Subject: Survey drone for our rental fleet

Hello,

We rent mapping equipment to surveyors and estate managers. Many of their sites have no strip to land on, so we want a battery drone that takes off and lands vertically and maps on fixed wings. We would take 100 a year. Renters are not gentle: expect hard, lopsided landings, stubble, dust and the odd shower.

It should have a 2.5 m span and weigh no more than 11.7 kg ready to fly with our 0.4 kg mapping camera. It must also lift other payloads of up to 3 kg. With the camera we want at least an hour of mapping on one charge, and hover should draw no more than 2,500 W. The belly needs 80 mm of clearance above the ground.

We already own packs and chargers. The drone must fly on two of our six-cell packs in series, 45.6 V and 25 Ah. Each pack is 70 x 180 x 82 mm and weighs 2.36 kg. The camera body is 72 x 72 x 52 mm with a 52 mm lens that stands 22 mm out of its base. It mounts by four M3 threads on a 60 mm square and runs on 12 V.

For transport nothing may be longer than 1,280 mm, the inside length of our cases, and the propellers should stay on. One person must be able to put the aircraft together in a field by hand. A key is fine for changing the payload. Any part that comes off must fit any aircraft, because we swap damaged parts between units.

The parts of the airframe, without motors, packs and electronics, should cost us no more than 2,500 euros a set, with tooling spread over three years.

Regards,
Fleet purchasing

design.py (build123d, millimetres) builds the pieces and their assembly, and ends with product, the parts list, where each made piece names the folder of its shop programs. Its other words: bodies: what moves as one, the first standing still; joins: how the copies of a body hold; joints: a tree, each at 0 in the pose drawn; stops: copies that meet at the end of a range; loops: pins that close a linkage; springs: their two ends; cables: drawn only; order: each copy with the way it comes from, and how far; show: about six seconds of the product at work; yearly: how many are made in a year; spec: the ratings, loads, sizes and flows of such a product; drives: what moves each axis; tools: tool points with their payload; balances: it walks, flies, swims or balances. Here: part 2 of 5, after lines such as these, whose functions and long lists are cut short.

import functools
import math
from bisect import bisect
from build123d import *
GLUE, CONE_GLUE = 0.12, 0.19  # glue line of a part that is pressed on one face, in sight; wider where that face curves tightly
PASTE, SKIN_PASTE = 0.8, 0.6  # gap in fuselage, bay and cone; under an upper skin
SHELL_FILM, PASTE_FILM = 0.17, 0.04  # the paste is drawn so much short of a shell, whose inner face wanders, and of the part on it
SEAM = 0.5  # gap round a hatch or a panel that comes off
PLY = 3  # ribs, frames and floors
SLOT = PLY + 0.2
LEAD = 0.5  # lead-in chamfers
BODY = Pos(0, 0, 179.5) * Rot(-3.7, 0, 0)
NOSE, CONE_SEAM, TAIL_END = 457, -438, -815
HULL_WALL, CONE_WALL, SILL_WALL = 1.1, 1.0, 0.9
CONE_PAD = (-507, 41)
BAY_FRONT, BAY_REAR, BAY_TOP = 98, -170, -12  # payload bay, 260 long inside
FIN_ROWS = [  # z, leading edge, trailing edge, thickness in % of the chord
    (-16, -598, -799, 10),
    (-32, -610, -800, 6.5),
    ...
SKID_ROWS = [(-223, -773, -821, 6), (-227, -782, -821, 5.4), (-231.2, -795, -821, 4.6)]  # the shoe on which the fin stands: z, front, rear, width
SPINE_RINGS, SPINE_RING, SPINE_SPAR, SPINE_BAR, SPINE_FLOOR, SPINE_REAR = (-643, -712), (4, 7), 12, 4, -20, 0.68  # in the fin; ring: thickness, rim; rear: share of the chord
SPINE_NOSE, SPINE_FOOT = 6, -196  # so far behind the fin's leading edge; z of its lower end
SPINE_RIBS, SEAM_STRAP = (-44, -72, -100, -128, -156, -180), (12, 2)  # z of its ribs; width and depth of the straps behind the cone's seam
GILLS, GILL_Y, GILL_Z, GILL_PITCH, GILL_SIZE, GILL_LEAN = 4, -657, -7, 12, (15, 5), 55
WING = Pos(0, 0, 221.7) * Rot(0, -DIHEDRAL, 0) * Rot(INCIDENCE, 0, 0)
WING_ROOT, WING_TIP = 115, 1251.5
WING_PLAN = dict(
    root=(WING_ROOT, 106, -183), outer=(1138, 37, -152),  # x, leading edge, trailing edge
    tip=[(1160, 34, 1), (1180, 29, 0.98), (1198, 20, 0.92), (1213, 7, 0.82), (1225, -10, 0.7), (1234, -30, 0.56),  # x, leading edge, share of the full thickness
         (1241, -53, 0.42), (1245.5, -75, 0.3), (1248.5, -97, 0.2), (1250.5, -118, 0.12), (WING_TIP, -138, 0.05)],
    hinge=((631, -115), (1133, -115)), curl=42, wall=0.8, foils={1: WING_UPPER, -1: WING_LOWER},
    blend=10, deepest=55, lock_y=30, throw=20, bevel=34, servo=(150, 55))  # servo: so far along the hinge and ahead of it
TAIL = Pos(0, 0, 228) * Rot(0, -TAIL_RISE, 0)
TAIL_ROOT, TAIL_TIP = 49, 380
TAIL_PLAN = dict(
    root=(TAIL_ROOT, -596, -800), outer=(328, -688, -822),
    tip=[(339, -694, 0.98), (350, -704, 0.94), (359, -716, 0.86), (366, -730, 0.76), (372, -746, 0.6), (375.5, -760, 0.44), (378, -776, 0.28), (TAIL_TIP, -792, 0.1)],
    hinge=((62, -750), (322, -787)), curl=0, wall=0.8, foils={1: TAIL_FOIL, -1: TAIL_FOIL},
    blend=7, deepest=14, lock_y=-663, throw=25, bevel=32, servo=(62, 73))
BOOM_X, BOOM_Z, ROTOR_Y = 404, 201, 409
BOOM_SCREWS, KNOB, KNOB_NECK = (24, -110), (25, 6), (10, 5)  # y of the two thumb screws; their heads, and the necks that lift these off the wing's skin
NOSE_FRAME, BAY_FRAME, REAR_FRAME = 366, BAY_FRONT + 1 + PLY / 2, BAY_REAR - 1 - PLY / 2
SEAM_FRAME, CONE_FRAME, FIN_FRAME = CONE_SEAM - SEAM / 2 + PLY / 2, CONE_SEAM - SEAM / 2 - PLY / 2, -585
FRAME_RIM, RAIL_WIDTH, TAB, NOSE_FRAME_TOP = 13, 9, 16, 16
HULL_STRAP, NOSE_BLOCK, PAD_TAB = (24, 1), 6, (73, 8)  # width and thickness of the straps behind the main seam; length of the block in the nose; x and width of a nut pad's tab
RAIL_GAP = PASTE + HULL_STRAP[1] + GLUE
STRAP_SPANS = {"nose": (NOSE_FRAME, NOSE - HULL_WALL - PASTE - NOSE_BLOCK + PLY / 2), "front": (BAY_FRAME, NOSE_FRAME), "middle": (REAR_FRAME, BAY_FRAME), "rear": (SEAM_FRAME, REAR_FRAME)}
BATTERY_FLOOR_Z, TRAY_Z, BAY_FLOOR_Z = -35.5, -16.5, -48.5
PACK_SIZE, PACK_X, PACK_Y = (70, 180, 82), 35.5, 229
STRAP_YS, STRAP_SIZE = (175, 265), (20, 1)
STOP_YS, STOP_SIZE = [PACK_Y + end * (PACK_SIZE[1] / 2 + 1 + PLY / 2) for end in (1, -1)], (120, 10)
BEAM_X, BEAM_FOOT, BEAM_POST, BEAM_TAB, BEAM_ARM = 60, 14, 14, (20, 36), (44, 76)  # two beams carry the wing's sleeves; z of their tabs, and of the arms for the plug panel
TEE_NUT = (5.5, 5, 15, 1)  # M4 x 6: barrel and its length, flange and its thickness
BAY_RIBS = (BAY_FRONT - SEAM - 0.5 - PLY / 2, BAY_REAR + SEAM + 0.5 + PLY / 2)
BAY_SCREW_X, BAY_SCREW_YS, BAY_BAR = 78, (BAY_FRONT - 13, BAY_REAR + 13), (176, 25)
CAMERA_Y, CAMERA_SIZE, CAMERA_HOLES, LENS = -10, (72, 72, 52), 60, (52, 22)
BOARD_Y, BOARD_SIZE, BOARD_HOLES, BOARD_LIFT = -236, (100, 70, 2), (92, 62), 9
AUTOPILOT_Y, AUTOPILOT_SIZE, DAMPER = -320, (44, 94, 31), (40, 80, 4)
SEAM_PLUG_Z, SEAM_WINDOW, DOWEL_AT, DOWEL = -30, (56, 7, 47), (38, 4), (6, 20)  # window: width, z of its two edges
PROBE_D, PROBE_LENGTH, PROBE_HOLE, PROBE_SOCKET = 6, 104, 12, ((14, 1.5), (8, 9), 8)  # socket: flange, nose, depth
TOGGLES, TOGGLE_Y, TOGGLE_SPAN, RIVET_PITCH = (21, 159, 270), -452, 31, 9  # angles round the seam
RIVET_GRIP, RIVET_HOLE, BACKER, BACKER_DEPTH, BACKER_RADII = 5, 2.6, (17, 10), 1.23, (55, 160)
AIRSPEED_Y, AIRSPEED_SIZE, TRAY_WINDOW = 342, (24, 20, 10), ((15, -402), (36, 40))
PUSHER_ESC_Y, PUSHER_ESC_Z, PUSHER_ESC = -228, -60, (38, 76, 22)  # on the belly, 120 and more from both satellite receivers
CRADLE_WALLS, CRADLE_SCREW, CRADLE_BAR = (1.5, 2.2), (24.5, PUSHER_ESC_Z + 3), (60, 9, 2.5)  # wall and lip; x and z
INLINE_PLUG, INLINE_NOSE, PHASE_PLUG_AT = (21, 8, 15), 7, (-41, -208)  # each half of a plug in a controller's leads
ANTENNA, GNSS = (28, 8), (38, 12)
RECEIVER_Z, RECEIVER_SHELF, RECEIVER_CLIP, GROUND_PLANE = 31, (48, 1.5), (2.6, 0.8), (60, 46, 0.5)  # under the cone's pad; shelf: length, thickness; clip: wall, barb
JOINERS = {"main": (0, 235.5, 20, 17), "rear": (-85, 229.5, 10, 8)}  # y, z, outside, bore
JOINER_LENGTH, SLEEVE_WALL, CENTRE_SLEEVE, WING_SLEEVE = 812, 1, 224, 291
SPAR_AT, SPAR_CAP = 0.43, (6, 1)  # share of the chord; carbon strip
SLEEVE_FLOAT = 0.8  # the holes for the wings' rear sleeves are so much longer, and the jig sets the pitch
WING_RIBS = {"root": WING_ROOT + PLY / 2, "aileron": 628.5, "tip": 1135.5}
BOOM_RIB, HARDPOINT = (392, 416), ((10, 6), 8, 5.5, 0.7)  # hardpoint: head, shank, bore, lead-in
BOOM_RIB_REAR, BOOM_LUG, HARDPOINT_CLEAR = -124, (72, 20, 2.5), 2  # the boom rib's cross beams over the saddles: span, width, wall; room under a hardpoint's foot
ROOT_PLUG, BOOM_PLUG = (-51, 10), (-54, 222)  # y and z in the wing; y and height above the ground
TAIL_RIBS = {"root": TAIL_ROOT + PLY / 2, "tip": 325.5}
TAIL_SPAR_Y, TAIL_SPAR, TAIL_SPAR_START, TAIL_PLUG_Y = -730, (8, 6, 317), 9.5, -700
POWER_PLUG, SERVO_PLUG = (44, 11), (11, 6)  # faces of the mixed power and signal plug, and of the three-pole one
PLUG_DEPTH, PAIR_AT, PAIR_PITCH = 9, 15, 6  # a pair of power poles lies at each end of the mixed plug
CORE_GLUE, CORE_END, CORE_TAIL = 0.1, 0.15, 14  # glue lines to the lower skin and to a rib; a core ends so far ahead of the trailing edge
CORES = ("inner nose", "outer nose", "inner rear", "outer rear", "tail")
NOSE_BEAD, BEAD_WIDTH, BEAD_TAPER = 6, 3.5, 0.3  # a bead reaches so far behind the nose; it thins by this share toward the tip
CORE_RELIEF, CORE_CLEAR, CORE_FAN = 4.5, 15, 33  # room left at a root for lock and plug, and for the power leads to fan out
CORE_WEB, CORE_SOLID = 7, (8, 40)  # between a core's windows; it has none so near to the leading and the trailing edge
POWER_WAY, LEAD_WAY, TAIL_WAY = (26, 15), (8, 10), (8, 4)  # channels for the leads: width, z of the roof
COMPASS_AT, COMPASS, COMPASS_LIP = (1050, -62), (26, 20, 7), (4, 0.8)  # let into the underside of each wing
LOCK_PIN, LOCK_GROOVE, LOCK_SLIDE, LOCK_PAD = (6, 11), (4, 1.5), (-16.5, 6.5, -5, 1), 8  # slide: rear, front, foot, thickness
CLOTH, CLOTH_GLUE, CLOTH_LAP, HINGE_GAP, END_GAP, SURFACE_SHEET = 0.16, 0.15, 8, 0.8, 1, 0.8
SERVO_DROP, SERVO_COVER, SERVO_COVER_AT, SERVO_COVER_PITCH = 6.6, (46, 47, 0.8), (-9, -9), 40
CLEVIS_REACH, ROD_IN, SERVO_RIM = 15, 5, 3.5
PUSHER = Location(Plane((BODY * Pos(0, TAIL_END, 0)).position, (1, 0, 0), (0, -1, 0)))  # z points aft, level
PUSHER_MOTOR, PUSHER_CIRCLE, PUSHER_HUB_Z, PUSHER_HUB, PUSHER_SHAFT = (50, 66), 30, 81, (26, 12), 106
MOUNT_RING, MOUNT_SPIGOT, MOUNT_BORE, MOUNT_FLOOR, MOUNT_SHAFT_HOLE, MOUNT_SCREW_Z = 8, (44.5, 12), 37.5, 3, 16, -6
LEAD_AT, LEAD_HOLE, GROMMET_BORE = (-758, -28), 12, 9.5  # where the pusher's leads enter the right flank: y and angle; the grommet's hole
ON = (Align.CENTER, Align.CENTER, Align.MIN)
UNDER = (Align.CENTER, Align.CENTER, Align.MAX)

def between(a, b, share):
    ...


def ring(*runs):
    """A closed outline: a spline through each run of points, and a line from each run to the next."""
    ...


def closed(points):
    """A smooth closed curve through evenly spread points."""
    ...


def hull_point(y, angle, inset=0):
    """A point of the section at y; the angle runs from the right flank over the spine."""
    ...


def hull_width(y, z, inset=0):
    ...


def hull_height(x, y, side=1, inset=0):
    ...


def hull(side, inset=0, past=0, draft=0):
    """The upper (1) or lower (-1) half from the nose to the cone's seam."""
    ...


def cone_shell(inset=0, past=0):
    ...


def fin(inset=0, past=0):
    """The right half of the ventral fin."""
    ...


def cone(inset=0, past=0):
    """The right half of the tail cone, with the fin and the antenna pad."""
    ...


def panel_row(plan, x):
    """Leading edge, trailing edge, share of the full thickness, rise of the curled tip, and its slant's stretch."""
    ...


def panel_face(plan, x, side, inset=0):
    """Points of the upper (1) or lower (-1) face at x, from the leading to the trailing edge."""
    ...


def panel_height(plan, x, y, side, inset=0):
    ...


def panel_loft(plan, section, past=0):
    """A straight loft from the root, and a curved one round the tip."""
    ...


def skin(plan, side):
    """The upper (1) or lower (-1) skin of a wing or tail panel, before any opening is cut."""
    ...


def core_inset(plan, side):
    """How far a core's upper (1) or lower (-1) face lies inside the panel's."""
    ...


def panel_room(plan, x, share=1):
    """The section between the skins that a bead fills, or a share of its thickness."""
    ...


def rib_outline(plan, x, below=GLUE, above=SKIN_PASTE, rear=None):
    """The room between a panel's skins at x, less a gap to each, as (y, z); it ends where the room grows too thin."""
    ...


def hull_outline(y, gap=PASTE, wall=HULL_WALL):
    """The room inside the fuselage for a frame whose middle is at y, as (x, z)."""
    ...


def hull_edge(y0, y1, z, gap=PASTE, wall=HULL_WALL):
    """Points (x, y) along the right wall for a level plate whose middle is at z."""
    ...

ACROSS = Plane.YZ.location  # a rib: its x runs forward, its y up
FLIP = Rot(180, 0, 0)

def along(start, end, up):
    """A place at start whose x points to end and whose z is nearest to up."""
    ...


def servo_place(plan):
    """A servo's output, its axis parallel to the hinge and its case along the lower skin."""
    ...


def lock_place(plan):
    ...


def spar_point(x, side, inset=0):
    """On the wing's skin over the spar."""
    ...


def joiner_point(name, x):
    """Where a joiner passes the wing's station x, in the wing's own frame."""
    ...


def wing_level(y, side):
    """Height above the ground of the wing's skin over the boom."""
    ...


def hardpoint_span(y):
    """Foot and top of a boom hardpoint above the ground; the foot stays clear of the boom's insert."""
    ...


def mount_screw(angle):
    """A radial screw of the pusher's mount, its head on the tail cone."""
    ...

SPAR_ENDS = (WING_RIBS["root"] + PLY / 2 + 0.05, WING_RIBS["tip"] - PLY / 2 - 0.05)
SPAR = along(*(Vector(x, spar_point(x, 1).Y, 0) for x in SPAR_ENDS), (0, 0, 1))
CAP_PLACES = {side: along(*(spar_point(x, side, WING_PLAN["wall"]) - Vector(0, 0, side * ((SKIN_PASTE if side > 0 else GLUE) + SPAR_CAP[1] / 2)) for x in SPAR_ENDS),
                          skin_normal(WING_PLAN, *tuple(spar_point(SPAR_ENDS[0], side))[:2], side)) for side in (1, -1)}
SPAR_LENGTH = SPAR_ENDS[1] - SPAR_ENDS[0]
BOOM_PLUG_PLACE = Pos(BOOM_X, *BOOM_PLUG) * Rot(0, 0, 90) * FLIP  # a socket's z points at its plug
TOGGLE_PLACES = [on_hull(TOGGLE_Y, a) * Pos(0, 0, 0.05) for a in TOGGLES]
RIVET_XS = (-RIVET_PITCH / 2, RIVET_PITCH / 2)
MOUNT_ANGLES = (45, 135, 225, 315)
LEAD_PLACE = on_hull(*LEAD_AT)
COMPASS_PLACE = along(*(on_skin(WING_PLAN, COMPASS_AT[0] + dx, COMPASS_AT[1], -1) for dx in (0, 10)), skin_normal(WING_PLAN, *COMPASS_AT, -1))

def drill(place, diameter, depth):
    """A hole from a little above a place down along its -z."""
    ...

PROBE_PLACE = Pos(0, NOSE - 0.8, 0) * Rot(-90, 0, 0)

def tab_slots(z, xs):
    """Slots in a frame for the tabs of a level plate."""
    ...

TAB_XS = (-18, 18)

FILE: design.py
def seam_frame(y, wall, floor_z, dowel_hole):
    """One of the two frames that meet at the cone's seam, with the plug and two dowels. The windows pass the cooling air, and the upper one the cone's receiver."""
    width, low, high = SEAM_WINDOW
    with BuildPart() as frame:
        with BuildSketch():
            add(hull_outline(y, PASTE, wall))
            with Locations((0, SEAM_PLUG_Z)):
                RectangleRounded(POWER_PLUG[0] + 0.2, POWER_PLUG[1] + 0.2, 2, mode=Mode.SUBTRACT)
            with Locations(*((s * DOWEL_AT[0], DOWEL_AT[1]) for s in (1, -1))):
                Circle(dowel_hole / 2, mode=Mode.SUBTRACT)
            with Locations((0, (low + high) / 2)):
                RectangleRounded(width, high - low, 10, mode=Mode.SUBTRACT)
            with Locations((0, SEAM_PLUG_Z - POWER_PLUG[1] - 3)):
                SlotOverall(36, 8, mode=Mode.SUBTRACT)
            add(tab_slots(floor_z, TAB_XS), mode=Mode.SUBTRACT)
        extrude(amount=PLY / 2, both=True)
    return frame.part


def make_seam_frame():
    return seam_frame(SEAM_FRAME, HULL_WALL, TRAY_Z, DOWEL[0] + 0.25)


def make_cone_frame():
    return seam_frame(CONE_FRAME, CONE_WALL, 0, DOWEL[0] + 0.05)


def make_fin_frame():
    with BuildPart() as frame:
        with BuildSketch():
            add(hull_outline(FIN_FRAME, PASTE, CONE_WALL))
            with BuildSketch(mode=Mode.SUBTRACT):
                add(hull_outline(FIN_FRAME, 7, CONE_WALL))
                Rectangle(100, 11, mode=Mode.SUBTRACT)
            add(tab_slots(0, TAB_XS), mode=Mode.SUBTRACT)
        extrude(amount=PLY / 2, both=True)
    return frame.part


def level_plate(front, rear, z, gap=PASTE, wall=HULL_WALL, widest=200):
    """The outline of a plate from wall to wall between two frames, with two tabs into each."""
    edge = hull_edge(rear + PLY / 2, front - PLY / 2, z, gap, wall)
    with BuildSketch() as plate:
        add(Face(ring(edge, [(-x, y) for x, y in edge[::-1]])))
        Rectangle(2 * widest, 2000, mode=Mode.INTERSECT)
        with Locations(*((x, (front + rear) / 2) for x in TAB_XS)):
            Rectangle(TAB, front - rear + PLY - 0.2)
    return plate.sketch


def make_battery_floor():
    with BuildPart() as floor:
        with BuildSketch():
            add(level_plate(NOSE_FRAME, BAY_FRAME, BATTERY_FLOOR_Z))
            with Locations(*((s * (PACK_X + PACK_SIZE[0] / 2 + 0.5), y) for s in (1, -1) for y in STRAP_YS)):
                Rectangle(2.5, STRAP_SIZE[0] + 1.5, mode=Mode.SUBTRACT)
            with Locations((0, PACK_Y)), GridLocations(2 * PACK_X, 54, 2, 3):
                RectangleRounded(44, 40, 8, mode=Mode.SUBTRACT)
            add([tab_slots(y, TAB_XS) for y in STOP_YS], mode=Mode.SUBTRACT)
        extrude(amount=PLY / 2, both=True)
    return floor.part


def make_battery_stop():
    """Stands in the floor at each end of the packs"""
    with BuildPart() as stop:
        with BuildSketch():
            Rectangle(*STOP_SIZE, align=(Align.CENTER, Align.MIN))
            with Locations(*((x, 0) for x in TAB_XS)):
                Rectangle(TAB, 2 * PLY)
        extrude(amount=PLY / 2, both=True)
    return stop.part


def make_avionics_tray():
    with BuildPart() as tray:
        with BuildSketch():
            add(level_plate(REAR_FRAME, SEAM_FRAME, TRAY_Z))
            with Locations((0, BOARD_Y)):
                RectangleRounded(60, 36, 6, mode=Mode.SUBTRACT)
            with Locations(*((s * 63, BOARD_Y + 12) for s in (1, -1))):
                SlotOverall(74, 20, rotation=90, mode=Mode.SUBTRACT)
            with Locations((0, REAR_FRAME - 18)):
                SlotOverall(84, 16, mode=Mode.SUBTRACT)
            with Locations(TRAY_WINDOW[0]):  # for the leads to the cone's plug, and the cooling air
                RectangleRounded(*TRAY_WINDOW[1], 8, mode=Mode.SUBTRACT)
        extrude(amount=PLY / 2, both=True)
    return tray.part


def make_cone_tray():
    with BuildPart() as tray:
        with BuildSketch():
            add(level_plate(CONE_FRAME, FIN_FRAME, 0, 1, CONE_WALL, widest=29))
            with Locations((0, CONE_FRAME - 22), (0, FIN_FRAME + 20)):
                SlotOverall(40, 20, mode=Mode.SUBTRACT)
            with Locations((0, (CONE_FRAME + FIN_FRAME) / 2)):
                RectangleRounded(40, 64, 10, mode=Mode.SUBTRACT)
        extrude(amount=PLY / 2, both=True)
    return tray.part


def make_seam_rail():
    """Runs along the middle of the seam's straps, stiffens them, and takes the payload bay's screws."""
    edge = hull_edge(SEAM_FRAME + PLY / 2 + 0.05, NOSE_FRAME - PLY / 2 - 0.05, 0, RAIL_GAP)
    with BuildPart() as rail:
        with BuildSketch():
            add(Face(ring(edge, [(x - RAIL_WIDTH, y) for x, y in edge[::-1]])))
            for y in BAY_SCREW_YS:
                with Locations((BAY_SCREW_X, y)):
                    Circle(9)
                    Rectangle(hull_width(y, 0, 5) - BAY_SCREW_X, 18, align=(Align.MIN, Align.CENTER))
                    Circle(TEE_NUT[0] / 2 + 0.05, mode=Mode.SUBTRACT)
        extrude(amount=PLY / 2, both=True)
    return rail.part


def make_nut_pad():
    """Doubles the rail under a tee nut, whose barrel so ends inside the wood. Its tab stands in the frame, which takes the bay's weight off the seam"""
    reach = BAY_FRAME - BAY_SCREW_YS[0]
    with BuildPart() as pad_:
        with BuildSketch():
            Circle(9)
            Rectangle(18, reach - PLY / 2 - 0.05, align=(Align.CENTER, Align.MIN))
            with Locations((PAD_TAB[0] - BAY_SCREW_X, 0)):
                Rectangle(PAD_TAB[1], reach + PLY / 2, align=(Align.CENTER, Align.MIN))
            Circle(TEE_NUT[0] / 2 + 0.05, mode=Mode.SUBTRACT)
        extrude(amount=PLY / 2, both=True)
    return pad_.part


def strap_stations(name, past=0):
    """y along a strap, closer toward the nose."""
    rear, front = STRAP_SPANS[name]
    first, last = (math.sqrt(NOSE - y) for y in (rear + PLY / 2 + 0.1 - past, front - PLY / 2 - 0.1 + past))
    return [NOSE - between(first, last, k / 12) ** 2 for k in range(13)]


def strap_face(y, inset, past=0):
    """Points up the right flank, across the seam."""
    return [(hull_width(y, z, inset), y, z) for z in ((HULL_STRAP[0] + 2 * past) * (k / 6 - 0.5) for k in range(7))]


@functools.cache
def hull_strap(name):
    """Formed from the shells' sheet, it backs the main seam on the right from frame to frame, or to the nose block; each shell laps 12 on it"""
    inset = HULL_WALL + PASTE
    with BuildPart() as strap:
        add(Solid.make_loft([ring(strap_face(y, inset), strap_face(y, inset + HULL_STRAP[1])[::-1]) for y in strap_stations(name)]))
    return strap.part


def make_right_nose_strap():
    return hull_strap("nose")


def make_left_nose_strap():
    return mirror(hull_strap("nose"), Plane.YZ)


def make_right_front_strap():
    return hull_strap("front")


def make_left_front_strap():
    return mirror(hull_strap("front"), Plane.YZ)


def make_right_middle_strap():
    return hull_strap("middle")


def make_left_middle_strap():
    return mirror(hull_strap("middle"), Plane.YZ)


def make_right_rear_strap():
    return hull_strap("rear")


def make_left_rear_strap():
    return mirror(hull_strap("rear"), Plane.YZ)


def make_nose_block():
    """Fills the tip of the nose, and takes the probe's socket"""
    inset = HULL_WALL + PASTE
    stations = [NOSE - inset - between(1, math.sqrt(NOSE_BLOCK), k / 4) ** 2 for k in range(5)]
    with BuildPart() as block:
        add(Solid.make_loft([closed([hull_point(y, a, inset) for a in range(0, 360, 10)]) for y in stations]))
        add(drill(PROBE_PLACE, PROBE_HOLE, 12), mode=Mode.SUBTRACT)
    return block.part


def make_controller_cradle():
    """Bonded on the belly, in the cooling air behind the payload bay. The pusher's controller slides in from the bay, under two lips; the shelf takes its plug"""
    (width, length, height), (wall, lip) = PUSHER_ESC, CRADLE_WALLS
    half, front, rear, floor = width / 2 + 0.2, PUSHER_ESC_Y + length / 2, PUSHER_ESC_Y - length / 2, PUSHER_ESC_Z
    with BuildPart() as cradle:
        with BuildSketch(Plane.XZ.offset(-front)):
            Polygon((half - 8, -90), (half + wall, -90), (half + wall, floor + height + 0.2 + wall), (half - lip, floor + height + 0.2 + wall), (half - lip, floor + height + 0.2),
                    (half, floor + height + 0.2), (half, floor), (half - 2 * lip, floor), (half - 2 * lip, floor - wall), (half, floor - wall), (half, floor - 11), (half - 8, floor - 13), align=None)
        extrude(amount=length + wall)
        with BuildSketch(Plane.YZ):
            with Locations((PUSHER_ESC_Y - 4, floor + height / 2)):
                SlotOverall(length - 22, height - 8)
        extrude(amount=width, mode=Mode.SUBTRACT)
        for y, top in ((rear, floor + CRADLE_BAR[1]), (PUSHER_ESC_Y, floor), (front, floor)):  # three webs tie the sides together; the rear one is the stop
            with Locations((0, y, top)):
                Box(half + wall, wall, 40, align=(Align.MIN, Align.MAX, Align.MAX))
        with Locations(Pos(CRADLE_SCREW[0], front, CRADLE_SCREW[1]) * Rot(-90, 0, 0)):
            Box(2 * (CRADLE_SCREW[0] - half) - 1, CRADLE_BAR[1], 11, align=UNDER)
            Hole(1.15, 11)
        mirror(about=Plane.YZ)
        with Locations((-half - 0.5, PHASE_PLUG_AT[1], floor)):
            Box(INLINE_PLUG[0] / 2 - PHASE_PLUG_AT[0] - half, 2 * INLINE_PLUG[2], wall, align=(Align.MAX, Align.CENTER, Align.MAX))
        add(hull(-1, HULL_WALL + GLUE, 1), mode=Mode.INTERSECT)
    return cradle.part


def make_cradle_bar():
    """Screwed across the cradle's mouth, it holds the controller against the stop"""
    with BuildPart() as bar:
        with BuildSketch():
            RectangleRounded(*CRADLE_BAR[:2], 2)
            with GridLocations(2 * CRADLE_SCREW[0], 0, 2, 1):
                Circle(1.6, mode=Mode.SUBTRACT)
        extrude(amount=CRADLE_BAR[2] / 2, both=True)
    return bar.part


def make_probe_socket():
    (flange, land), (tip, length), depth = PROBE_SOCKET
    bore, spigot = PROBE_D / 2 + 0.05, PROBE_HOLE / 2 - 0.1
    with BuildPart() as socket:
        with BuildSketch(Plane.XZ):
            Polygon((bore, -depth), (spigot - LEAD, -depth), (spigot, LEAD - depth), (spigot, 0), (flange / 2, 0), (flange / 2, land), (tip / 2, length), (bore, length), align=None)
        revolve(axis=Axis.Z)
    return socket.part


def make_board_carrier():
    with BuildPart() as carrier:
        with BuildSketch():
            RectangleRounded(*BOARD_SIZE[:2], 4)
            RectangleRounded(BOARD_SIZE[0] - 16, BOARD_SIZE[1] - 16, 4, mode=Mode.SUBTRACT)
        extrude(amount=5)
        with GridLocations(*BOARD_HOLES, 2, 2):
            Cylinder(3.5, BOARD_LIFT, align=ON)
            Cylinder(1.15, BOARD_LIFT, align=ON, mode=Mode.SUBTRACT)
    return carrier.part


def make_power_board():
    with BuildPart() as board:
        with BuildSketch():
            Rectangle(*BOARD_SIZE[:2])
            with GridLocations(*BOARD_HOLES, 2, 2):
                Circle(1.6, mode=Mode.SUBTRACT)
        extrude(amount=BOARD_SIZE[2])
    return board.part


def make_autopilot_damper():
    with BuildPart() as damper:
        with BuildSketch():
            RectangleRounded(*DAMPER[:2], 4)
            RectangleRounded(DAMPER[0] - 20, DAMPER[1] - 20, 4, mode=Mode.SUBTRACT)
        extrude(amount=DAMPER[2] / 2, both=True)
    return damper.part


# ---------------------------------------------------------------- payload bay

def bay_windows():
    with BuildSketch() as holes:  # for the lens, and for the key at the camera's screws and at the bay's
        with Locations((0, CAMERA_Y)):
            Circle(LENS[0] / 2 + 2)
            with GridLocations(CAMERA_HOLES, CAMERA_HOLES, 2, 2):
                Circle(4.5)
        with Locations(*((s * BAY_SCREW_X, y) for s in (1, -1) for y in BAY_SCREW_YS)):
            Circle(4.5)
    return holes.sketch


def make_bay_shell():
    with BuildPart() as tub:
        with BuildSketch(Plane.XY.offset(BAY_TOP - SEAM)):
            with Locations((0, (BAY_FRONT + BAY_REAR) / 2)):
                Rectangle(300, BAY_FRONT - BAY_REAR - 2 * SEAM)
            add(bay_windows(), mode=Mode.SUBTRACT)
        extrude(amount=-100)
        add(hull(-1), mode=Mode.INTERSECT)
        add(hull(-1, HULL_WALL, 1), mode=Mode.SUBTRACT)
    return tub.part


BAR_TAB_XS = (-40, 40)


def bay_rib(y):
    with BuildPart() as rib:
        with BuildSketch():
            add(hull_outline(y))
            with Locations((0, BAY_TOP - 1)):
                Rectangle(300, 200, align=(Align.CENTER, Align.MIN), mode=Mode.SUBTRACT)
            with Locations((0, -1.5 * PLY)):
                Rectangle(BAY_BAR[0], 3 - BAY_TOP - PLY, align=(Align.CENTER, Align.MAX))
            with Locations(*((x, -PLY / 2 - 0.2) for x in BAR_TAB_XS)):
                Rectangle(TAB, 6, align=(Align.CENTER, Align.MAX))
            with Locations((0, -28)):
                SlotOverall(136, 24, mode=Mode.SUBTRACT)
            add(tab_slots(BAY_FLOOR_Z, TAB_XS), mode=Mode.SUBTRACT)
        extrude(amount=PLY / 2, both=True)
    return rib.part


def make_front_bay_rib():
    return bay_rib(BAY_RIBS[0])


def make_rear_bay_rib():
    return bay_rib(BAY_RIBS[1])


def make_bay_bar():
    """Lies on a bay rib, and is screwed up against the two rails."""
    edge = BAY_RIBS[0] + PLY / 2 - BAY_SCREW_YS[0]
    with BuildPart() as bar:
        with BuildSketch():
            with Locations((0, edge)):
                Rectangle(*BAY_BAR, align=(Align.CENTER, Align.MAX))
            with Locations(*((x, edge) for x in BAR_TAB_XS)):
                Rectangle(TAB + 0.2, 2 * PLY + 0.2, mode=Mode.SUBTRACT)
            with GridLocations(2 * BAY_SCREW_X, 0, 2, 1):
                Circle(2.25, mode=Mode.SUBTRACT)
        extrude(amount=PLY / 2, both=True)
    return bar.part


def make_bay_floor():
    """Bonded from wall to wall, so that the bay's shell carries the payload along"""
    with BuildPart() as floor:
        with BuildSketch():
            add(level_plate(*BAY_RIBS, BAY_FLOOR_Z))
            with Locations(*((s * (BAY_SCREW_X + 10), y) for s in (1, -1) for y in BAY_SCREW_YS)):
                SlotCenterToCenter(20, 9, mode=Mode.SUBTRACT)  # the way of the screws and their key
            with Locations((0, CAMERA_Y)):
                Circle(LENS[0] / 2 + 1, mode=Mode.SUBTRACT)
                with GridLocations(CAMERA_HOLES, CAMERA_HOLES, 2, 2):
                    Circle(1.7, mode=Mode.SUBTRACT)
            with Locations((0, CAMERA_Y + 70)):
                RectangleRounded(84, 40, 10, mode=Mode.SUBTRACT)
            with Locations((0, CAMERA_Y - 97)):
                RectangleRounded(84, 94, 10, mode=Mode.SUBTRACT)
        extrude(amount=PLY / 2, both=True)
    return floor.part


# ---------------------------------------------------------------- tail cone

def gills():
    with BuildSketch(Plane.YZ) as slots:
        with Locations(*((GILL_Y - k * GILL_PITCH, GILL_Z) for k in range(GILLS))):
            SlotOverall(*GILL_SIZE, rotation=-GILL_LEAN)
    return slots.sketch


def tail_holes():
    """Places and diameters of the holes for a tail panel's spar and lead, in the fuselage's frame."""
    return [(BODY.inverse() * TAIL * Pos(34, y, 0) * ACROSS, d) for y, d in ((TAIL_SPAR_Y, TAIL_SPAR[0] + 0.5), (TAIL_PLUG_Y, 6))]


def cone_holes():
    """Every drilled hole of the right half but the one for the pusher's leads: place, diameter, depth."""
    rivets = [TOGGLE_PLACES[0] * Pos(x, 0, 0) for x in RIVET_XS] + [p for p in (TOGGLE_PLACES[2] * Pos(x, 0, 0) for x in RIVET_XS) if p.position.X > 0]
    screws = [BODY.inverse() * mount_screw(a) for a in (MOUNT_ANGLES[0], MOUNT_ANGLES[3])]
    return [(p, RIVET_HOLE, 4) for p in rivets] + [(p, 3.4, 4) for p in screws] + [(p, d, 12) for p, d in tail_holes()]


@functools.cache
def cone_half():
    with BuildPart() as half:
        add(cone())
        add(cone(CONE_WALL, 1), mode=Mode.SUBTRACT)
        with Locations(BODY.inverse() * PUSHER):
            Box(80, 62, 20, align=ON, mode=Mode.SUBTRACT)  # the end, square to the thrust line
        extrude(gills(), 60, dir=(1, 0, 0), mode=Mode.SUBTRACT)
        add([drill(*hole) for hole in cone_holes()], mode=Mode.SUBTRACT)
    return half.part


def make_right_cone_half():
    with BuildPart() as half:
        add(cone_half())
        add(drill(LEAD_PLACE, LEAD_HOLE, 6), mode=Mode.SUBTRACT)
    return half.part


def make_left_cone_half():
    return mirror(cone_half(), Plane.YZ)


def make_tail_socket():
    """A V inside the cone that takes the ends of both tail spars"""
    spar = BODY.inverse() * TAIL * Pos(0, TAIL_SPAR_Y, 0) * ACROSS
    with BuildPart() as socket:
        with Locations(spar * Pos(0, 0, -8)):
            Box(14, 13, 60, align=ON)
        with Locations(spar * Pos(0, 0, TAIL_SPAR_START - 0.3)):
            Cylinder(TAIL_SPAR[0] / 2 + 0.1, 60, align=ON, mode=Mode.SUBTRACT)
        add(cone_shell(CONE_WALL + PASTE, 1), mode=Mode.INTERSECT)
        split(bisect_by=Plane.YZ)
        mirror(about=Plane.YZ)
    return socket.part


def seam_band(y0, y1, side):
    """Seen from the side, the strap behind the cone's upper (1) or lower (-1) seam; it runs out past the shell."""
    edge = [(y, side * (hull_height(0, y, side, CONE_WALL + PASTE) - SEAM_STRAP[1])) for y in (between(y0, y1, k / 8) for k in range(9))]
    return Face(ring(edge, [(y1, side * 80)], [(y0, side * 80)]))


def seam_strap(front, side):
    """Both halves of the cone lap on it"""
    with BuildPart() as strap:
        with BuildSketch(Plane.YZ):
            add(seam_band(front, FIN_FRAME + PLY, side))
        extrude(amount=SEAM_STRAP[0] / 2)
        add(cone_shell(CONE_WALL + PASTE, 1), mode=Mode.INTERSECT)
        mirror(about=Plane.YZ)
    return strap.part


def make_top_strap():
    return seam_strap(CONE_FRAME - PLY, 1)


def make_keel_strap():
    return seam_strap(TOGGLE_Y - BACKER[1], -1)


def make_receiver_cradle():
    """A shelf across the cone under its antenna pad. The receiver slides in from the front, through the frame's window, and snaps into two arms with a lip"""
    (diameter, height), (length, thick), (wall, barb), y = GNSS, RECEIVER_SHELF, RECEIVER_CLIP, CONE_PAD[0]
    bore = diameter / 2 + 0.15
    with BuildPart() as cradle:
        with Locations((0, y, RECEIVER_Z)):
            Box(100, length, thick, align=UNDER)
        add(cone_shell(CONE_WALL + PASTE, 1), mode=Mode.INTERSECT)
        split(bisect_by=Plane.YZ)
        mirror(about=Plane.YZ)
        with BuildPart():
            with Locations((0, y, RECEIVER_Z + 0.6)):
                Cylinder(bore + wall, height + 0.4, align=ON)
                Cylinder(bore, height - 0.5, align=ON, mode=Mode.SUBTRACT)
                Hole(bore - 2)
                Box(diameter - 2 * barb, diameter, 4 * height, align=(Align.CENTER, Align.MIN, Align.CENTER), mode=Mode.SUBTRACT)
        with Locations((0, y - bore - 0.1, RECEIVER_Z)):
            Box(10, 3, height, align=(Align.CENTER, Align.MAX, Align.MIN))
    return cradle.part


def make_ground_plane():
    """Under the receiver's shelf, it screens the antenna from the leads on the keel"""
    with BuildPart() as plate:
        with BuildSketch():
            RectangleRounded(*GROUND_PLANE[:2], 6)
        extrude(amount=GROUND_PLANE[2] / 2, both=True)
    return plate.part


def fin_line(share, back=0):
    """Points (y, z) down the fin."""
    return [(between(nose, tail, share) - back, z) for z, nose, tail, _ in FIN_ROWS[:-2]]


def spine_lattice():
    """The fin's spine, seen from the side."""
    _, nose, tail, _ = FIN_ROWS[1]
    with BuildSketch() as lattice:
        Polygon(*fin_line(0, SPINE_NOSE), *fin_line(SPINE_REAR)[::-1], align=None)
        with BuildSketch(mode=Mode.SUBTRACT):  # the windows
            Polygon(*fin_line(0, SPINE_NOSE + 2 * SPINE_BAR), *fin_line(SPINE_REAR, -SPINE_BAR)[::-1], align=None)
            for y in SPINE_RINGS:
                share = (y - nose) / (tail - nose)
                Polygon(*fin_line(share, -SPINE_SPAR / 2), *fin_line(share, SPINE_SPAR / 2)[::-1], align=None, mode=Mode.SUBTRACT)
            with Locations(*((nose, z) for z in SPINE_RIBS)):
                Rectangle(500, SPINE_BAR, mode=Mode.SUBTRACT)
            with Locations((nose, SPINE_RIBS[-1])):
                Rectangle(500, 100, align=(Align.CENTER, Align.MAX), mode=Mode.SUBTRACT)
        with Locations((nose, (SPINE_FLOOR + SPINE_FOOT) / 2)):
            Rectangle(500, SPINE_FLOOR - SPINE_FOOT, mode=Mode.INTERSECT)
    return lattice.sketch


def make_fin_spine():
    """A lattice, pasted to both skins of the fin, that hands the landing loads to the cone through two rings"""
    (thick, rim), inset, nose = SPINE_RING, CONE_WALL + PASTE, FIN_ROWS[1][1]
    with BuildPart() as spine_:
        with BuildSketch(Plane.YZ):
            add(spine_lattice())
        extrude(amount=20)
        add(fin(inset, 1), mode=Mode.INTERSECT)
        with BuildPart():
            for y in SPINE_RINGS:
                with BuildSketch(Plane.XZ.offset(-y)):
                    Rectangle(50, 100, align=(Align.MIN, Align.CENTER))
                    with BuildSketch(mode=Mode.SUBTRACT):
                        add(hull_outline(y, rim, CONE_WALL))
                        with Locations((0, SPINE_FLOOR + 1)):
                            Rectangle(100, 50, align=(Align.CENTER, Align.MAX), mode=Mode.SUBTRACT)
                extrude(amount=thick / 2, both=True)
            with BuildSketch(Plane.YZ):
                add([seam_band(FIN_FRAME - PLY, TAIL_END + MOUNT_SPIGOT[1] + 6, 1), seam_band(FIN_FRAME - PLY, nose - SPINE_NOSE - 2 * SPINE_BAR, -1)])
            extrude(amount=SEAM_STRAP[0] / 2)
            add(cone_shell(inset, 1), mode=Mode.INTERSECT)
        mirror(about=Plane.YZ)
    return spine_.part


def make_fin_skid():
    """Takes the wear off the fin's tip and ties its halves together."""
    with BuildPart() as skid:
        for z, front, rear, width in SKID_ROWS:
            with BuildSketch(Plane.XY.offset(z)):
                with Locations((0, (front + rear) / 2)):
                    SlotOverall(front - rear, width, rotation=90)
        loft(ruled=True)
        split(bisect_by=Plane.YZ)
        with Locations((0, 0, -0.1)):
            add(fin(-CONE_GLUE + 0.03, 1), mode=Mode.SUBTRACT)
        mirror(about=Plane.YZ)
    return skid.part


def make_mount_liner():
    """Bonded into the cone's end, it pilots the pusher's mount and backs the shell under the four screws"""
    (spigot, depth), end = MOUNT_SPIGOT, BODY.inverse() * PUSHER
    with BuildPart() as liner:
        with Locations(end * Pos(0, 0, -0.1)):
            Box(70, 70, depth + 2, align=UNDER)
        add(cone_shell(CONE_WALL + CONE_GLUE, 1), mode=Mode.INTERSECT)
        split(bisect_by=Plane.YZ)
        mirror(about=Plane.YZ)
        with Locations(end):
            Cylinder(spigot / 2 + 0.125, 60, mode=Mode.SUBTRACT)
        add([drill(BODY.inverse() * mount_screw(angle), 3.6, 6) for angle in MOUNT_ANGLES], mode=Mode.SUBTRACT)
    return liner.part


def make_pusher_mount():
    (spigot, depth), rim, bore = MOUNT_SPIGOT, PUSHER_MOTOR[0] / 2, MOUNT_BORE / 2
    with BuildPart() as mount:
        with BuildSketch(Plane.XZ):
            Polygon((bore, -depth), (spigot / 2 - LEAD, -depth), (spigot / 2, LEAD - depth), (spigot / 2, 0), (rim, 0), (rim, MOUNT_RING - LEAD), (rim - LEAD, MOUNT_RING),
                    (MOUNT_SHAFT_HOLE / 2, MOUNT_RING), (MOUNT_SHAFT_HOLE / 2, MOUNT_RING - MOUNT_FLOOR), (bore, MOUNT_RING - MOUNT_FLOOR), align=None)
        revolve(axis=Axis.Z)
        with Locations((0, 0, MOUNT_RING)), PolarLocations(PUSHER_CIRCLE / 2, 4):
            Hole(2.25, MOUNT_FLOOR)
        with Locations(*(Rot(0, 0, a) * Pos(spigot / 2, 0, MOUNT_SCREW_Z) * Rot(0, 90, 0) for a in MOUNT_ANGLES)):
            Hole(1.5, 6)  # M3
    return mount.part


# ---------------------------------------------------------------- wing and tail panels

def notch(plan):
    """What a control surface takes from its panel, seen from above."""
    (x0, y0), (x1, y1) = plan["hinge"]
    with BuildSketch() as cut:
        Polygon((x0, y0 - 100), (x1, y1 - 100), (x1, y1), (x0, y0), align=None)
        fillet(cut.vertices(), 1.6)
    return cut.sketch


def servo_cover_outline(grow=0):
    with BuildSketch() as outline:
        with Locations(SERVO_COVER_AT):
            RectangleRounded(SERVO_COVER[0] + 2 * grow, SERVO_COVER[1] + 2 * grow, 4 + grow)
    return outline.sketch

def skin_windows(plan, side):
    """The openings of a skin, each a face that lies about in it."""
    faces = [servo_place(plan) * Pos(0, 0, -SERVO_DROP) * servo_cover_outline(0.3).face()] if side < 0 else []
    if plan is WING_PLAN:
        for y in BOOM_SCREWS:
            faces.append(Pos((WING.inverse() * Pos(BOOM_X, y, wing_level(y, side))).position) * Face(Wire.make_circle((HARDPOINT[0][0] if side > 0 else HARDPOINT[1]) / 2 + 0.3)))
        if side < 0:
            with BuildSketch() as window:
                RectangleRounded(POWER_PLUG[0] + 1.5, POWER_PLUG[1] + 1.5, 2)
            faces.append(WING.inverse() * BOOM_PLUG_PLACE * Pos(0, 0, 1.5) * FLIP * window.face())
            with BuildSketch() as window:
                RectangleRounded(COMPASS[0] + 0.6, COMPASS[1] + 0.6, 2)
            faces.append(COMPASS_PLACE * window.face())
    return faces


@functools.cache
def cut_skin(name, side):
    plan = WING_PLAN if name == "wing" else TAIL_PLAN
    with BuildPart() as panel:
        add(skin(plan, side))
        extrude(notch(plan), 40, both=True, mode=Mode.SUBTRACT)
        for window in skin_windows(plan, side):
            extrude(window, 4, both=True, mode=Mode.SUBTRACT)
    return panel.part


def make_right_upper_wing_skin():
    return cut_skin("wing", 1)


def make_right_lower_wing_skin():
    return cut_skin("wing", -1)


def make_left_upper_wing_skin():
    return mirror(cut_skin("wing", 1), Plane.YZ)


def make_left_lower_wing_skin():
    return mirror(cut_skin("wing", -1), Plane.YZ)


def make_right_upper_tail_skin():
    return cut_skin("tail", 1)


def make_right_lower_tail_skin():
    return cut_skin("tail", -1)


def make_left_upper_tail_skin():
    return mirror(cut_skin("tail", 1), Plane.YZ)


def make_left_lower_tail_skin():
    return mirror(cut_skin("tail", -1), Plane.YZ)


def spar_middle(x):
    return (spar_point(x, 1).Z + spar_point(x, -1).Z) / 2


def sleeve_hole(name):
    """The hole in a rib for a wing's sleeve; the rear one floats along the chord."""
    size = JOINERS[name][2] + 2 * SLEEVE_WALL + 0.2
    with BuildSketch() as hole:
        SlotOverall(size + SLEEVE_FLOAT, size) if name == "rear" else Circle(size / 2)
    return hole.sketch


def wing_rib(name):
    """Root and tip rib close the wing; the short one closes the aileron's notch."""
    x = WING_RIBS[name]
    nose, tail = panel_row(WING_PLAN, x)[:2]
    with BuildPart() as rib:
        with BuildSketch():
            add(rib_outline(WING_PLAN, x))
            if name == "aileron":
                with Locations((core_rear(WING_PLAN, x) - CORE_END, 0)):
                    Rectangle(300, 100, align=(Align.MIN, Align.CENTER), mode=Mode.SUBTRACT)
            if name == "root":
                for joiner in JOINERS:
                    with Locations(tuple(joiner_point(joiner, x))[1:]):
                        add(sleeve_hole(joiner), mode=Mode.SUBTRACT)
                with Locations(ROOT_PLUG):
                    RectangleRounded(POWER_PLUG[0] + 0.2, POWER_PLUG[1] + 0.2, 2, mode=Mode.SUBTRACT)
                with Locations(tuple(lock_place(WING_PLAN).position)[1:]):
                    Circle(LOCK_PIN[0] / 2 + 0.1, mode=Mode.SUBTRACT)
            if name != "aileron":  # for lightness
                y = between(nose, tail, 0.17)
                top, bottom = (panel_height(WING_PLAN, x, y, side) for side in (1, -1))
                with Locations((y, (top + bottom) / 2)):
                    SlotOverall(0.12 * (nose - tail), round((top - bottom) * 0.5), mode=Mode.SUBTRACT)
        extrude(amount=PLY / 2, both=True)
    return rib.part


def make_root_rib():
    return wing_rib("root")


def make_aileron_rib():
    return wing_rib("aileron")


def make_tip_rib():
    return wing_rib("tip")


def make_spar_web():
    corners = {side: [(SPAR.inverse() * CAP_PLACES[side] * Pos(x, 0, -side * (SPAR_CAP[1] / 2 + 0.08))).position.Z for x in (0, SPAR_LENGTH)] for side in (1, -1)}
    with BuildPart() as web:
        with BuildSketch():
            Polygon((0.05, corners[-1][0]), (SPAR_LENGTH + 0.2, corners[-1][1]), (SPAR_LENGTH + 0.2, corners[1][1]), (0.05, corners[1][0]), align=None)
            with Locations(((SPAR.inverse() * Pos(spar_point(BOOM_X, 1))).position.X, spar_middle(BOOM_X) - 0.05)):  # a halving joint with the boom rib
                Rectangle(BOOM_RIB[1] - BOOM_RIB[0] + 0.3, 40, align=(Align.CENTER, Align.MIN), mode=Mode.SUBTRACT)
        extrude(amount=PLY / 2, both=True)
    return web.part


def shroud_place(plan):
    """The strip that closes a panel ahead of its control surface."""
    return along(*((x, y + PLY / 2 + 0.5, 0) for x, y in plan["hinge"]), (0, 0, 1))


def shroud(plan):
    place, (start, end) = shroud_place(plan), plan["hinge"]
    corners = []
    for side, gap in ((-1, GLUE + 0.04), (1, CLOTH + CLOTH_GLUE + 0.05)):
        for x in (0.5, math.dist(start, end) - 0.5)[::-side]:
            at = (place * Pos(x, -PLY / 2, 0)).position
            corners.append((x, panel_height(plan, at.X, at.Y, side, plan["wall"]) - side * gap))
    with BuildPart() as strip:
        with BuildSketch():
            Polygon(*corners, align=None)
        extrude(amount=PLY / 2, both=True)
    return strip.part


def make_wing_shroud():
    return shroud(WING_PLAN)


def make_tail_shroud():
    return shroud(TAIL_PLAN)


def boom_rib_plan(grow=0):
    """The boom rib from above, with its two cross beams, and an open pocket between its cheeks at the nose."""
    (x0, x1), (span, width, _) = BOOM_RIB, BOOM_LUG
    with BuildSketch() as plan:
        with Locations((BOOM_X, BOOM_RIB_REAR - 1)):
            Rectangle(x1 - x0 + 2 * grow, 300, align=(Align.CENTER, Align.MIN))
        with Locations(*((BOOM_X, y) for y in BOOM_SCREWS)):
            Rectangle(span + 2 * grow, width)
        with Locations((BOOM_X, BOOM_SCREWS[0] + width / 2)):
            Rectangle(x1 - x0 - 4, 300, align=(Align.CENTER, Align.MIN), mode=Mode.SUBTRACT)
    return plan.sketch


@functools.cache
def make_right_boom_rib():
    """Takes the ends of the sleeves, the two hardpoints and the boom's socket. At each hardpoint a hollow beam reaches out over the saddle's pads"""
    (span, width, wall), to_wing = BOOM_LUG, WING.inverse()
    with BuildPart() as rib:
        for x in (BOOM_X - span / 2 - 1, BOOM_X + span / 2 + 1):
            with BuildSketch(Plane.YZ.offset(x)):
                add(rib_outline(WING_PLAN, x, rear=BOOM_RIB_REAR))
        loft(ruled=True)
        with BuildSketch(Plane.XY.offset(-20)):
            add(boom_rib_plan())
        extrude(amount=60, mode=Mode.INTERSECT)
        for y in BOOM_SCREWS:
            low, high = (panel_height(WING_PLAN, BOOM_X, y, side, WING_PLAN["wall"] + SKIN_PASTE + wall) for side in (-1, 1))
            with Locations((BOOM_X, y, (low + high) / 2)), PolarLocations(HARDPOINT[0][0] / 2 + wall, 2):
                Box(span, width - 2 * wall, high - low - 1, align=(Align.MIN, Align.CENTER, Align.CENTER), mode=Mode.SUBTRACT)
        with Locations(SPAR * Pos(BOOM_X - SPAR_ENDS[0], 0, spar_middle(BOOM_X) + 0.15)):
            Box(60, SLOT + 0.1, 30, align=UNDER, mode=Mode.SUBTRACT)
        with Locations(*(CAP_PLACES[side] * Pos(BOOM_X - SPAR_ENDS[0], 0, side) for side in (1, -1))):
            Box(60, SPAR_CAP[0] + 0.4, SPAR_CAP[1] + 2.2, mode=Mode.SUBTRACT)
        for name, (y, z, _, _) in JOINERS.items():
            with BuildSketch(to_wing * Pos(JOINER_LENGTH / 2 + 0.5, y, z) * ACROSS):
                add(sleeve_hole(name))
            extrude(amount=-40, mode=Mode.SUBTRACT)
        for y in BOOM_SCREWS:
            with Locations(to_wing * Pos(BOOM_X, y, hardpoint_span(y)[1] - HARDPOINT[0][1])):
                Cylinder(HARDPOINT[0][0] / 2 + 0.1, 20, align=ON, mode=Mode.SUBTRACT)
                Cylinder(HARDPOINT[1] / 2 + 0.1, 80, mode=Mode.SUBTRACT)
        with BuildSketch(to_wing * BOOM_PLUG_PLACE):
            RectangleRounded(POWER_PLUG[0] + 0.2, POWER_PLUG[1] + 0.2, 2)
        extrude(amount=40, both=True, mode=Mode.SUBTRACT)
        with Locations(to_wing * Pos(BOOM_X, BOOM_PLUG[0], BOOM_PLUG[1] + PLUG_DEPTH)):  # ways for the power leads, and for those that run on outward
            Box(30, POWER_PLUG[0] - 3, 30, align=(Align.MAX, Align.CENTER, Align.MIN), mode=Mode.SUBTRACT)
            Box(60, LEAD_WAY[0], 7, align=ON, mode=Mode.SUBTRACT)
    return rib.part


def make_left_boom_rib():
    return mirror(make_right_boom_rib(), Plane.YZ)


def hardpoint(y):
    """The bush through the wing on which a boom's thumb screw bears. Its shank enters the boom's tube, and locates it, before the plug's pins touch; its foot never bottoms."""
    foot, top = hardpoint_span(y)
    (head, high), shank, bore, edge = HARDPOINT
    with BuildPart() as bush:
        Cylinder(head / 2, high, align=UNDER)
        Cylinder(shank / 2, top - foot, align=UNDER)
        chamfer(bush.edges().filter_by(GeomType.CIRCLE).group_by(Axis.Z)[0] + bush.edges().filter_by(GeomType.CIRCLE).group_by(Axis.Z)[-1], edge)
        Hole(bore / 2)
    return bush.part


def make_front_hardpoint():
    return hardpoint(BOOM_SCREWS[0])


def make_rear_hardpoint():
    return hardpoint(BOOM_SCREWS[1])


def tail_rib(name):
    with BuildPart() as rib:
        with BuildSketch():
            add(rib_outline(TAIL_PLAN, TAIL_RIBS[name], CONE_GLUE - 0.03))
            with Locations((TAIL_SPAR_Y, 0)):
                Circle(TAIL_SPAR[0] / 2 + 0.05, mode=Mode.SUBTRACT)
            if name == "root":
                with Locations((TAIL_PLUG_Y, 0)):
                    RectangleRounded(SERVO_PLUG[0] + 0.2, SERVO_PLUG[1] + 0.2, 2, mode=Mode.SUBTRACT)
                with Locations(tuple(lock_place(TAIL_PLAN).position)[1:]):
                    Circle(LOCK_PIN[0] / 2 + 0.1, mode=Mode.SUBTRACT)
        extrude(amount=PLY / 2, both=True)
    return rib.part


def make_tail_root_rib():
    return tail_rib("root")


def make_tail_tip_rib():
    return tail_rib("tip")


# ---------------------------------------------------------------- cores and nose beads

def core_rear(plan, x):
    """Ahead of a control surface, a core ends short of the hinge's cloth."""
    (x0, y0), (x1, y1) = plan["hinge"]
    return between(y0, y1, (x - x0) / (x1 - x0)) + CLOTH_LAP + 0.5


def channel(start, end, width):
    with BuildSketch() as way_:
        SlotArc(Edge.make_line(start, end), width)
    return way_.sketch


def lightening(front, rear, start, end, bays, rows):
    """Rows of windows between two lines y(x); the webs between them are the stringers of both skins."""
    pitch = (end - start - CORE_WEB) / bays
    with BuildSketch() as windows:
        for x in (start + CORE_WEB + pitch * bay for bay in range(bays)):
            for row in range(rows):
                Polygon(*((at, between(front(at) - CORE_WEB / 2, rear(at) + CORE_WEB / 2, (row + aft) / rows) + (aft - 0.5) * CORE_WEB)
                          for at, aft in ((x, 0), (x, 1), (x + pitch - CORE_WEB, 1), (x + pitch - CORE_WEB, 0))), align=None)
        fillet(windows.vertices(), CORE_RELIEF)
    return windows.faces()


def seen_from_above(place, length, width, corner):
    """A rounded rectangle about a place that lies nearly level."""
    with BuildSketch() as outline:
        with Locations(Pos(place.position.X, place.position.Y) * Rot(0, 0, math.degrees(math.atan2(Plane(place).x_dir.Y, Plane(place).x_dir.X)))):
            RectangleRounded(length, width, corner)
    return outline.sketch


def servo_pocket(plan):
    grow = SERVO_RIM + CORE_END
    return seen_from_above(servo_place(plan) * Pos(*SERVO_COVER_AT, SERVO_COVER[2] - SERVO_DROP), SERVO_COVER[0] + 2 * grow, SERVO_COVER[1] + 2 * grow, 4 + grow)


LEAD_LINE = ((BOOM_RIB[1] - 6, BOOM_PLUG[0]), COMPASS_AT)  # of the channel from the boom rib over the aileron's servo to the compass


@functools.cache
def core_layout(name):
    """A core's panel, its corners seen from above, the pockets in its underside, each with the z of its roof, and its windows."""
    plan = TAIL_PLAN if name == "tail" else WING_PLAN

    def behind_nose(reach):
        return lambda x: panel_row(plan, x)[0] - reach

    def before_tail(reach):
        return lambda x: panel_row(plan, x)[1] + reach

    def beside_spar(end):
        return lambda x: spar_point(x, 1).Y + end * (SPAR_CAP[0] / 2 + 0.2)

    def beside_tube(y, reach):
        return lambda x: y + reach

    def strip(front, rear, x0, x1):
        return [(x0, rear(x0)), (x1, rear(x1)), (x1, front(x1)), (x0, front(x0))]

    nose, tail, hinge_ = behind_nose(NOSE_BEAD + CORE_GLUE), before_tail(CORE_TAIL), functools.partial(core_rear, plan)
    first, last, fore, aft = behind_nose(CORE_SOLID[0]), before_tail(CORE_SOLID[1]), beside_spar(1), beside_spar(-1)
    inner, outer, tip = BOOM_X - BOOM_LUG[0] / 2 - CORE_END, BOOM_X + BOOM_LUG[0] / 2 + CORE_END, WING_RIBS["tip"] - PLY / 2 - CORE_END
    servo, servo_end = (x for x, _, _ in (servo_pocket(plan).bounding_box().min, servo_pocket(plan).bounding_box().max))
    if name == "inner nose":
        x0, x1 = WING_ROOT + CORE_CLEAR, inner
        sleeve_ = beside_tube(joiner_point("main", x0).Y, JOINERS["main"][2] / 2 + SLEEVE_WALL + 0.2)
        return plan, strip(nose, sleeve_, x0, x1), [], lightening(first, sleeve_, x0, x1, 2, 2)
    if name == "outer nose":
        return plan, strip(nose, fore, outer, tip), [], lightening(first, fore, outer, tip, 4, 2)
    if name == "inner rear":
        x0, x1, size = WING_ROOT + CORE_FAN, inner, JOINERS["rear"][2] + 2 * SLEEVE_WALL
        steps = [joiner_point("rear", x) for x in (x0 - 20, (x0 + x1) / 2, x1 + 20)]
        pockets = [(channel((a.X, steps[1].Y), (b.X, steps[1].Y), size + 1), round(a.Z + size / 2, 1)) for a, b in zip(steps, steps[1:])]
        pockets.append((channel((x0 - 20, ROOT_PLUG[0]), (x1 + 20, BOOM_PLUG[0]), POWER_WAY[0]), POWER_WAY[1]))
        return plan, strip(aft, tail, x0, x1), pockets, lightening(beside_tube(steps[1].Y, -size / 2), last, x0, x1, 2, 1)
    if name == "outer rear":
        step, bay = WING_RIBS["aileron"] - PLY / 2 - CORE_END, seen_from_above(COMPASS_PLACE, COMPASS[0] + 4, COMPASS[1] + 4, CORE_RELIEF)
        ends = ((step - CORE_WEB, servo), (servo_end, bay.bounding_box().min.X))
        return (plan, [(outer, tail(outer)), (step, tail(step)), *strip(aft, hinge_, step, tip)[:3], (outer, aft(outer))],
                [(pocket, LEAD_WAY[1]) for pocket in (channel(*LEAD_LINE, LEAD_WAY[0]), servo_pocket(plan), bay)],
                lightening(aft, last, outer, step, 1, 3) + [window for x0, x1 in ends for window in lightening(aft, hinge_, x0, x1, 1, 2)])
    x0, x1, groove = TAIL_ROOT + CORE_CLEAR, TAIL_RIBS["tip"] - PLY / 2 - CORE_END, TAIL_SPAR[0] / 2 + CORE_END
    pockets = [(channel((x0 - 10, TAIL_SPAR_Y), (x1 + 10, TAIL_SPAR_Y), 2 * groove), groove),
               (channel((x0 - 10, TAIL_PLUG_Y), (servo + 20, TAIL_PLUG_Y), TAIL_WAY[0]), TAIL_WAY[1]), (servo_pocket(plan), LEAD_WAY[1])]
    spar, middle = beside_tube(TAIL_SPAR_Y, groove), between(servo_end, x1, 0.6)
    return plan, strip(nose, hinge_, x0, x1), pockets, lightening(first, spar, servo_end, middle, 1, 2) + lightening(first, spar, middle - CORE_WEB, x1, 1, 1)


def core_outline(name):
    _, corners_, _, windows = core_layout(name)
    with BuildSketch() as outline:
        Polygon(*corners_, align=None)
        add(windows, mode=Mode.SUBTRACT)
        if name == "outer rear":  # relieved for the corner of the aileron rib
            with Locations(Vector(corners_[2]) + Vector(2, -2)):
                Circle(CORE_RELIEF, mode=Mode.SUBTRACT)
    return outline.sketch


def core_room(name):
    """The room between the skins, from just before a core's one end to just past the other."""
    plan, outline = core_layout(name)[:2]
    return Solid.make_loft([ring(*(panel_face(plan, x, side, core_inset(plan, side))[::side] for side in (1, -1)))
                            for x in (min(x for x, _ in outline) - 2, max(x for x, _ in outline) + 2)], ruled=True)


@functools.cache
def core(name):
    pockets = core_layout(name)[2]
    outline = core_outline(name)
    with BuildPart() as foam:
        extrude(outline, 40, both=True)
        add(core_room(name), mode=Mode.INTERSECT)
        for pocket, roof in pockets:
            with BuildSketch(Plane.XY.offset(roof)):
                add(pocket)
            extrude(amount=-40, mode=Mode.SUBTRACT)
    return foam.part


def make_right_inner_nose_core():
    return core("inner nose")


def make_left_inner_nose_core():
    return mirror(core("inner nose"), Plane.YZ)


def make_right_outer_nose_core():
    return core("outer nose")


def make_left_outer_nose_core():
    return mirror(core("outer nose"), Plane.YZ)


def make_right_inner_rear_core():
    return core("inner rear")


def make_left_inner_rear_core():
    return mirror(core("inner rear"), Plane.YZ)


def make_right_outer_rear_core():
    return core("outer rear")


def make_left_outer_rear_core():
    return mirror(core("outer rear"), Plane.YZ)


def make_right_tail_core():
    return core("tail")


def make_left_tail_core():
    return mirror(core("tail"), Plane.YZ)


@functools.cache
def nose_bead(name):
    """Laid in the lower skin from the root round the tip, it is squeezed on into the nose as the panel is closed. A like bead fills the wedge of the trailing edge"""
    plan = WING_PLAN if name == "wing" else TAIL_PLAN
    outer, tip = plan["outer"][0], plan["tip"][-1][0]
    noses = [Vector(x, panel_row(plan, x)[0]) for x in (plan["root"][0] + SEAM, outer, *(row[0] for row in plan["tip"] if row[2] > 0.4))]
    inward = [Vector(0, -1), Vector(0, -1), *((b - a).normalized().cross(Vector(0, 0, 1)) for a, b in zip(noses[1:], [*noses[3:], noses[-1]]))]
    rear, front = ([p + n * reach for p, n in zip(noses, inward)] for reach in (NOSE_BEAD, NOSE_BEAD - BEAD_WIDTH))
    with BuildPart() as bead:
        with BuildSketch():
            Polygon(*rear, *front[::-1], align=None)
        extrude(amount=60, both=True)
        add(panel_loft(plan, lambda x: panel_room(plan, x, 1 - BEAD_TAPER * max(x - outer, 0) / (tip - outer))), mode=Mode.INTERSECT)
    return bead.part


def make_right_wing_bead():
    return nose_bead("wing")


def make_left_wing_bead():
    return mirror(nose_bead("wing"), Plane.YZ)


def make_right_tail_bead():
    return nose_bead("tail")


def make_left_tail_bead():
    return mirror(nose_bead("tail"), Plane.YZ)


# ---------------------------------------------------------------- the paste, as it lies in its gaps

@functools.cache
def skin_paste(name):
    """On the cores, the ribs and the spar's cap, under the upper skin."""
    plan, ribs, cores = (WING_PLAN, WING_RIBS, CORES[:-1]) if name == "wing" else (TAIL_PLAN, TAIL_RIBS, CORES[-1:])
    ends, (nose, tail) = (ribs["root"] - PLY / 2, ribs["tip"] + PLY / 2), (NOSE_BEAD + 2 * CORE_GLUE, CORE_TAIL + 1)
    with BuildSketch() as lands:
        add([core_outline(core_) for core_ in cores])
        for rib, x in ribs.items():
            with Locations((x, core_rear(plan, x) + 1 if rib == "aileron" else 1000)):
                Rectangle(PLY + 1, 2000, align=(Align.CENTER, Align.MAX))
        if name == "wing":
            add([boom_rib_plan(0.5), channel(*(tuple(spar_point(x, 1))[:2] for x in ends), SPAR_CAP[0] + 1)])
            with Locations(*(tuple((WING.inverse() * Pos(BOOM_X, y, wing_level(y, 1))).position)[:2] for y in BOOM_SCREWS)):
                Circle(HARDPOINT[0][0] / 2 + 0.5, mode=Mode.SUBTRACT)
        else:
            add(channel(*((x, panel_row(plan, x)[0] - nose) for x in ends), BEAD_WIDTH))
            add(servo_pocket(plan), mode=Mode.SUBTRACT)
        Polygon(*((x, panel_row(plan, x)[1] + tail) for x in ends), *((x, panel_row(plan, x)[0] - nose) for x in ends[::-1]), align=None, mode=Mode.INTERSECT)
    with BuildPart() as paste:
        extrude(lands.sketch, 40, both=True)
        add(Solid.make_loft([ring(panel_face(plan, x, 1, plan["wall"] + SHELL_FILM), panel_face(plan, x, 1, core_inset(plan, 1) - PASTE_FILM)[::-1])
                             for x in (ends[0] - 1, ends[1] + 0.5)], ruled=True), mode=Mode.INTERSECT)
    return paste.part


def make_right_wing_paste():
    return skin_paste("wing")


def make_left_wing_paste():
    return mirror(skin_paste("wing"), Plane.YZ)


def make_right_tail_paste():
    return skin_paste("tail")


def make_left_tail_paste():
    return mirror(skin_paste("tail"), Plane.YZ)


def hull_paste(side, lands, beams=False):
    """In the upper (1) or lower (-1) shell. lands: rectangles (y0, y1, z0, z1), seen from the side."""
    with BuildPart() as paste:
        with BuildSketch(Plane.YZ):
            for y0, y1, z0, z1 in lands:
                with Locations((y0, z0)):
                    Rectangle(y1 - y0, z1 - z0, align=Align.MIN)
        extrude(amount=120, both=True)
        if beams:
            with Locations(*((s * BEAM_X, (BAY_FRAME + REAR_FRAME) / 2, BEAM_FOOT) for s in (1, -1))):
                Box(PLY, BAY_FRAME - REAR_FRAME, 100, align=ON)
        add(hull(side, HULL_WALL + SHELL_FILM), mode=Mode.INTERSECT)
        add(hull(side, HULL_WALL + PASTE - PASTE_FILM, 1), mode=Mode.SUBTRACT)
    return paste.part


def frame_land(y, top=120):
    return y - PLY / 2, y + PLY / 2, -120, top


def plate_land(rear, front, z):
    return rear, front, z - PLY / 2, z + PLY / 2


SEAM_LANDS = [(SEAM_FRAME, NOSE - NOSE_BLOCK, 0.5 - HULL_STRAP[0] / 2, HULL_STRAP[0] / 2 - 0.5), (NOSE - NOSE_BLOCK - 2, NOSE - NOSE_BLOCK + 1, -120, 120),
              frame_land(NOSE_FRAME, NOSE_FRAME_TOP), frame_land(BAY_FRAME), frame_land(REAR_FRAME), (SEAM_FRAME - 1, SEAM_FRAME + PLY / 2, -120, 120)]


def make_upper_paste():
    return hull_paste(1, SEAM_LANDS, beams=True)


def make_lower_paste():
    return hull_paste(-1, [*SEAM_LANDS, plate_land(BAY_FRAME, NOSE_FRAME, BATTERY_FLOOR_Z), plate_land(SEAM_FRAME, REAR_FRAME, TRAY_Z)])


def make_bay_paste():
    with BuildPart() as paste:
        add(hull_paste(-1, [*(frame_land(y, BAY_TOP - 1) for y in BAY_RIBS), plate_land(*BAY_RIBS[::-1], BAY_FLOOR_Z)]))
        extrude(bay_windows(), -100, mode=Mode.SUBTRACT)
    return paste.part
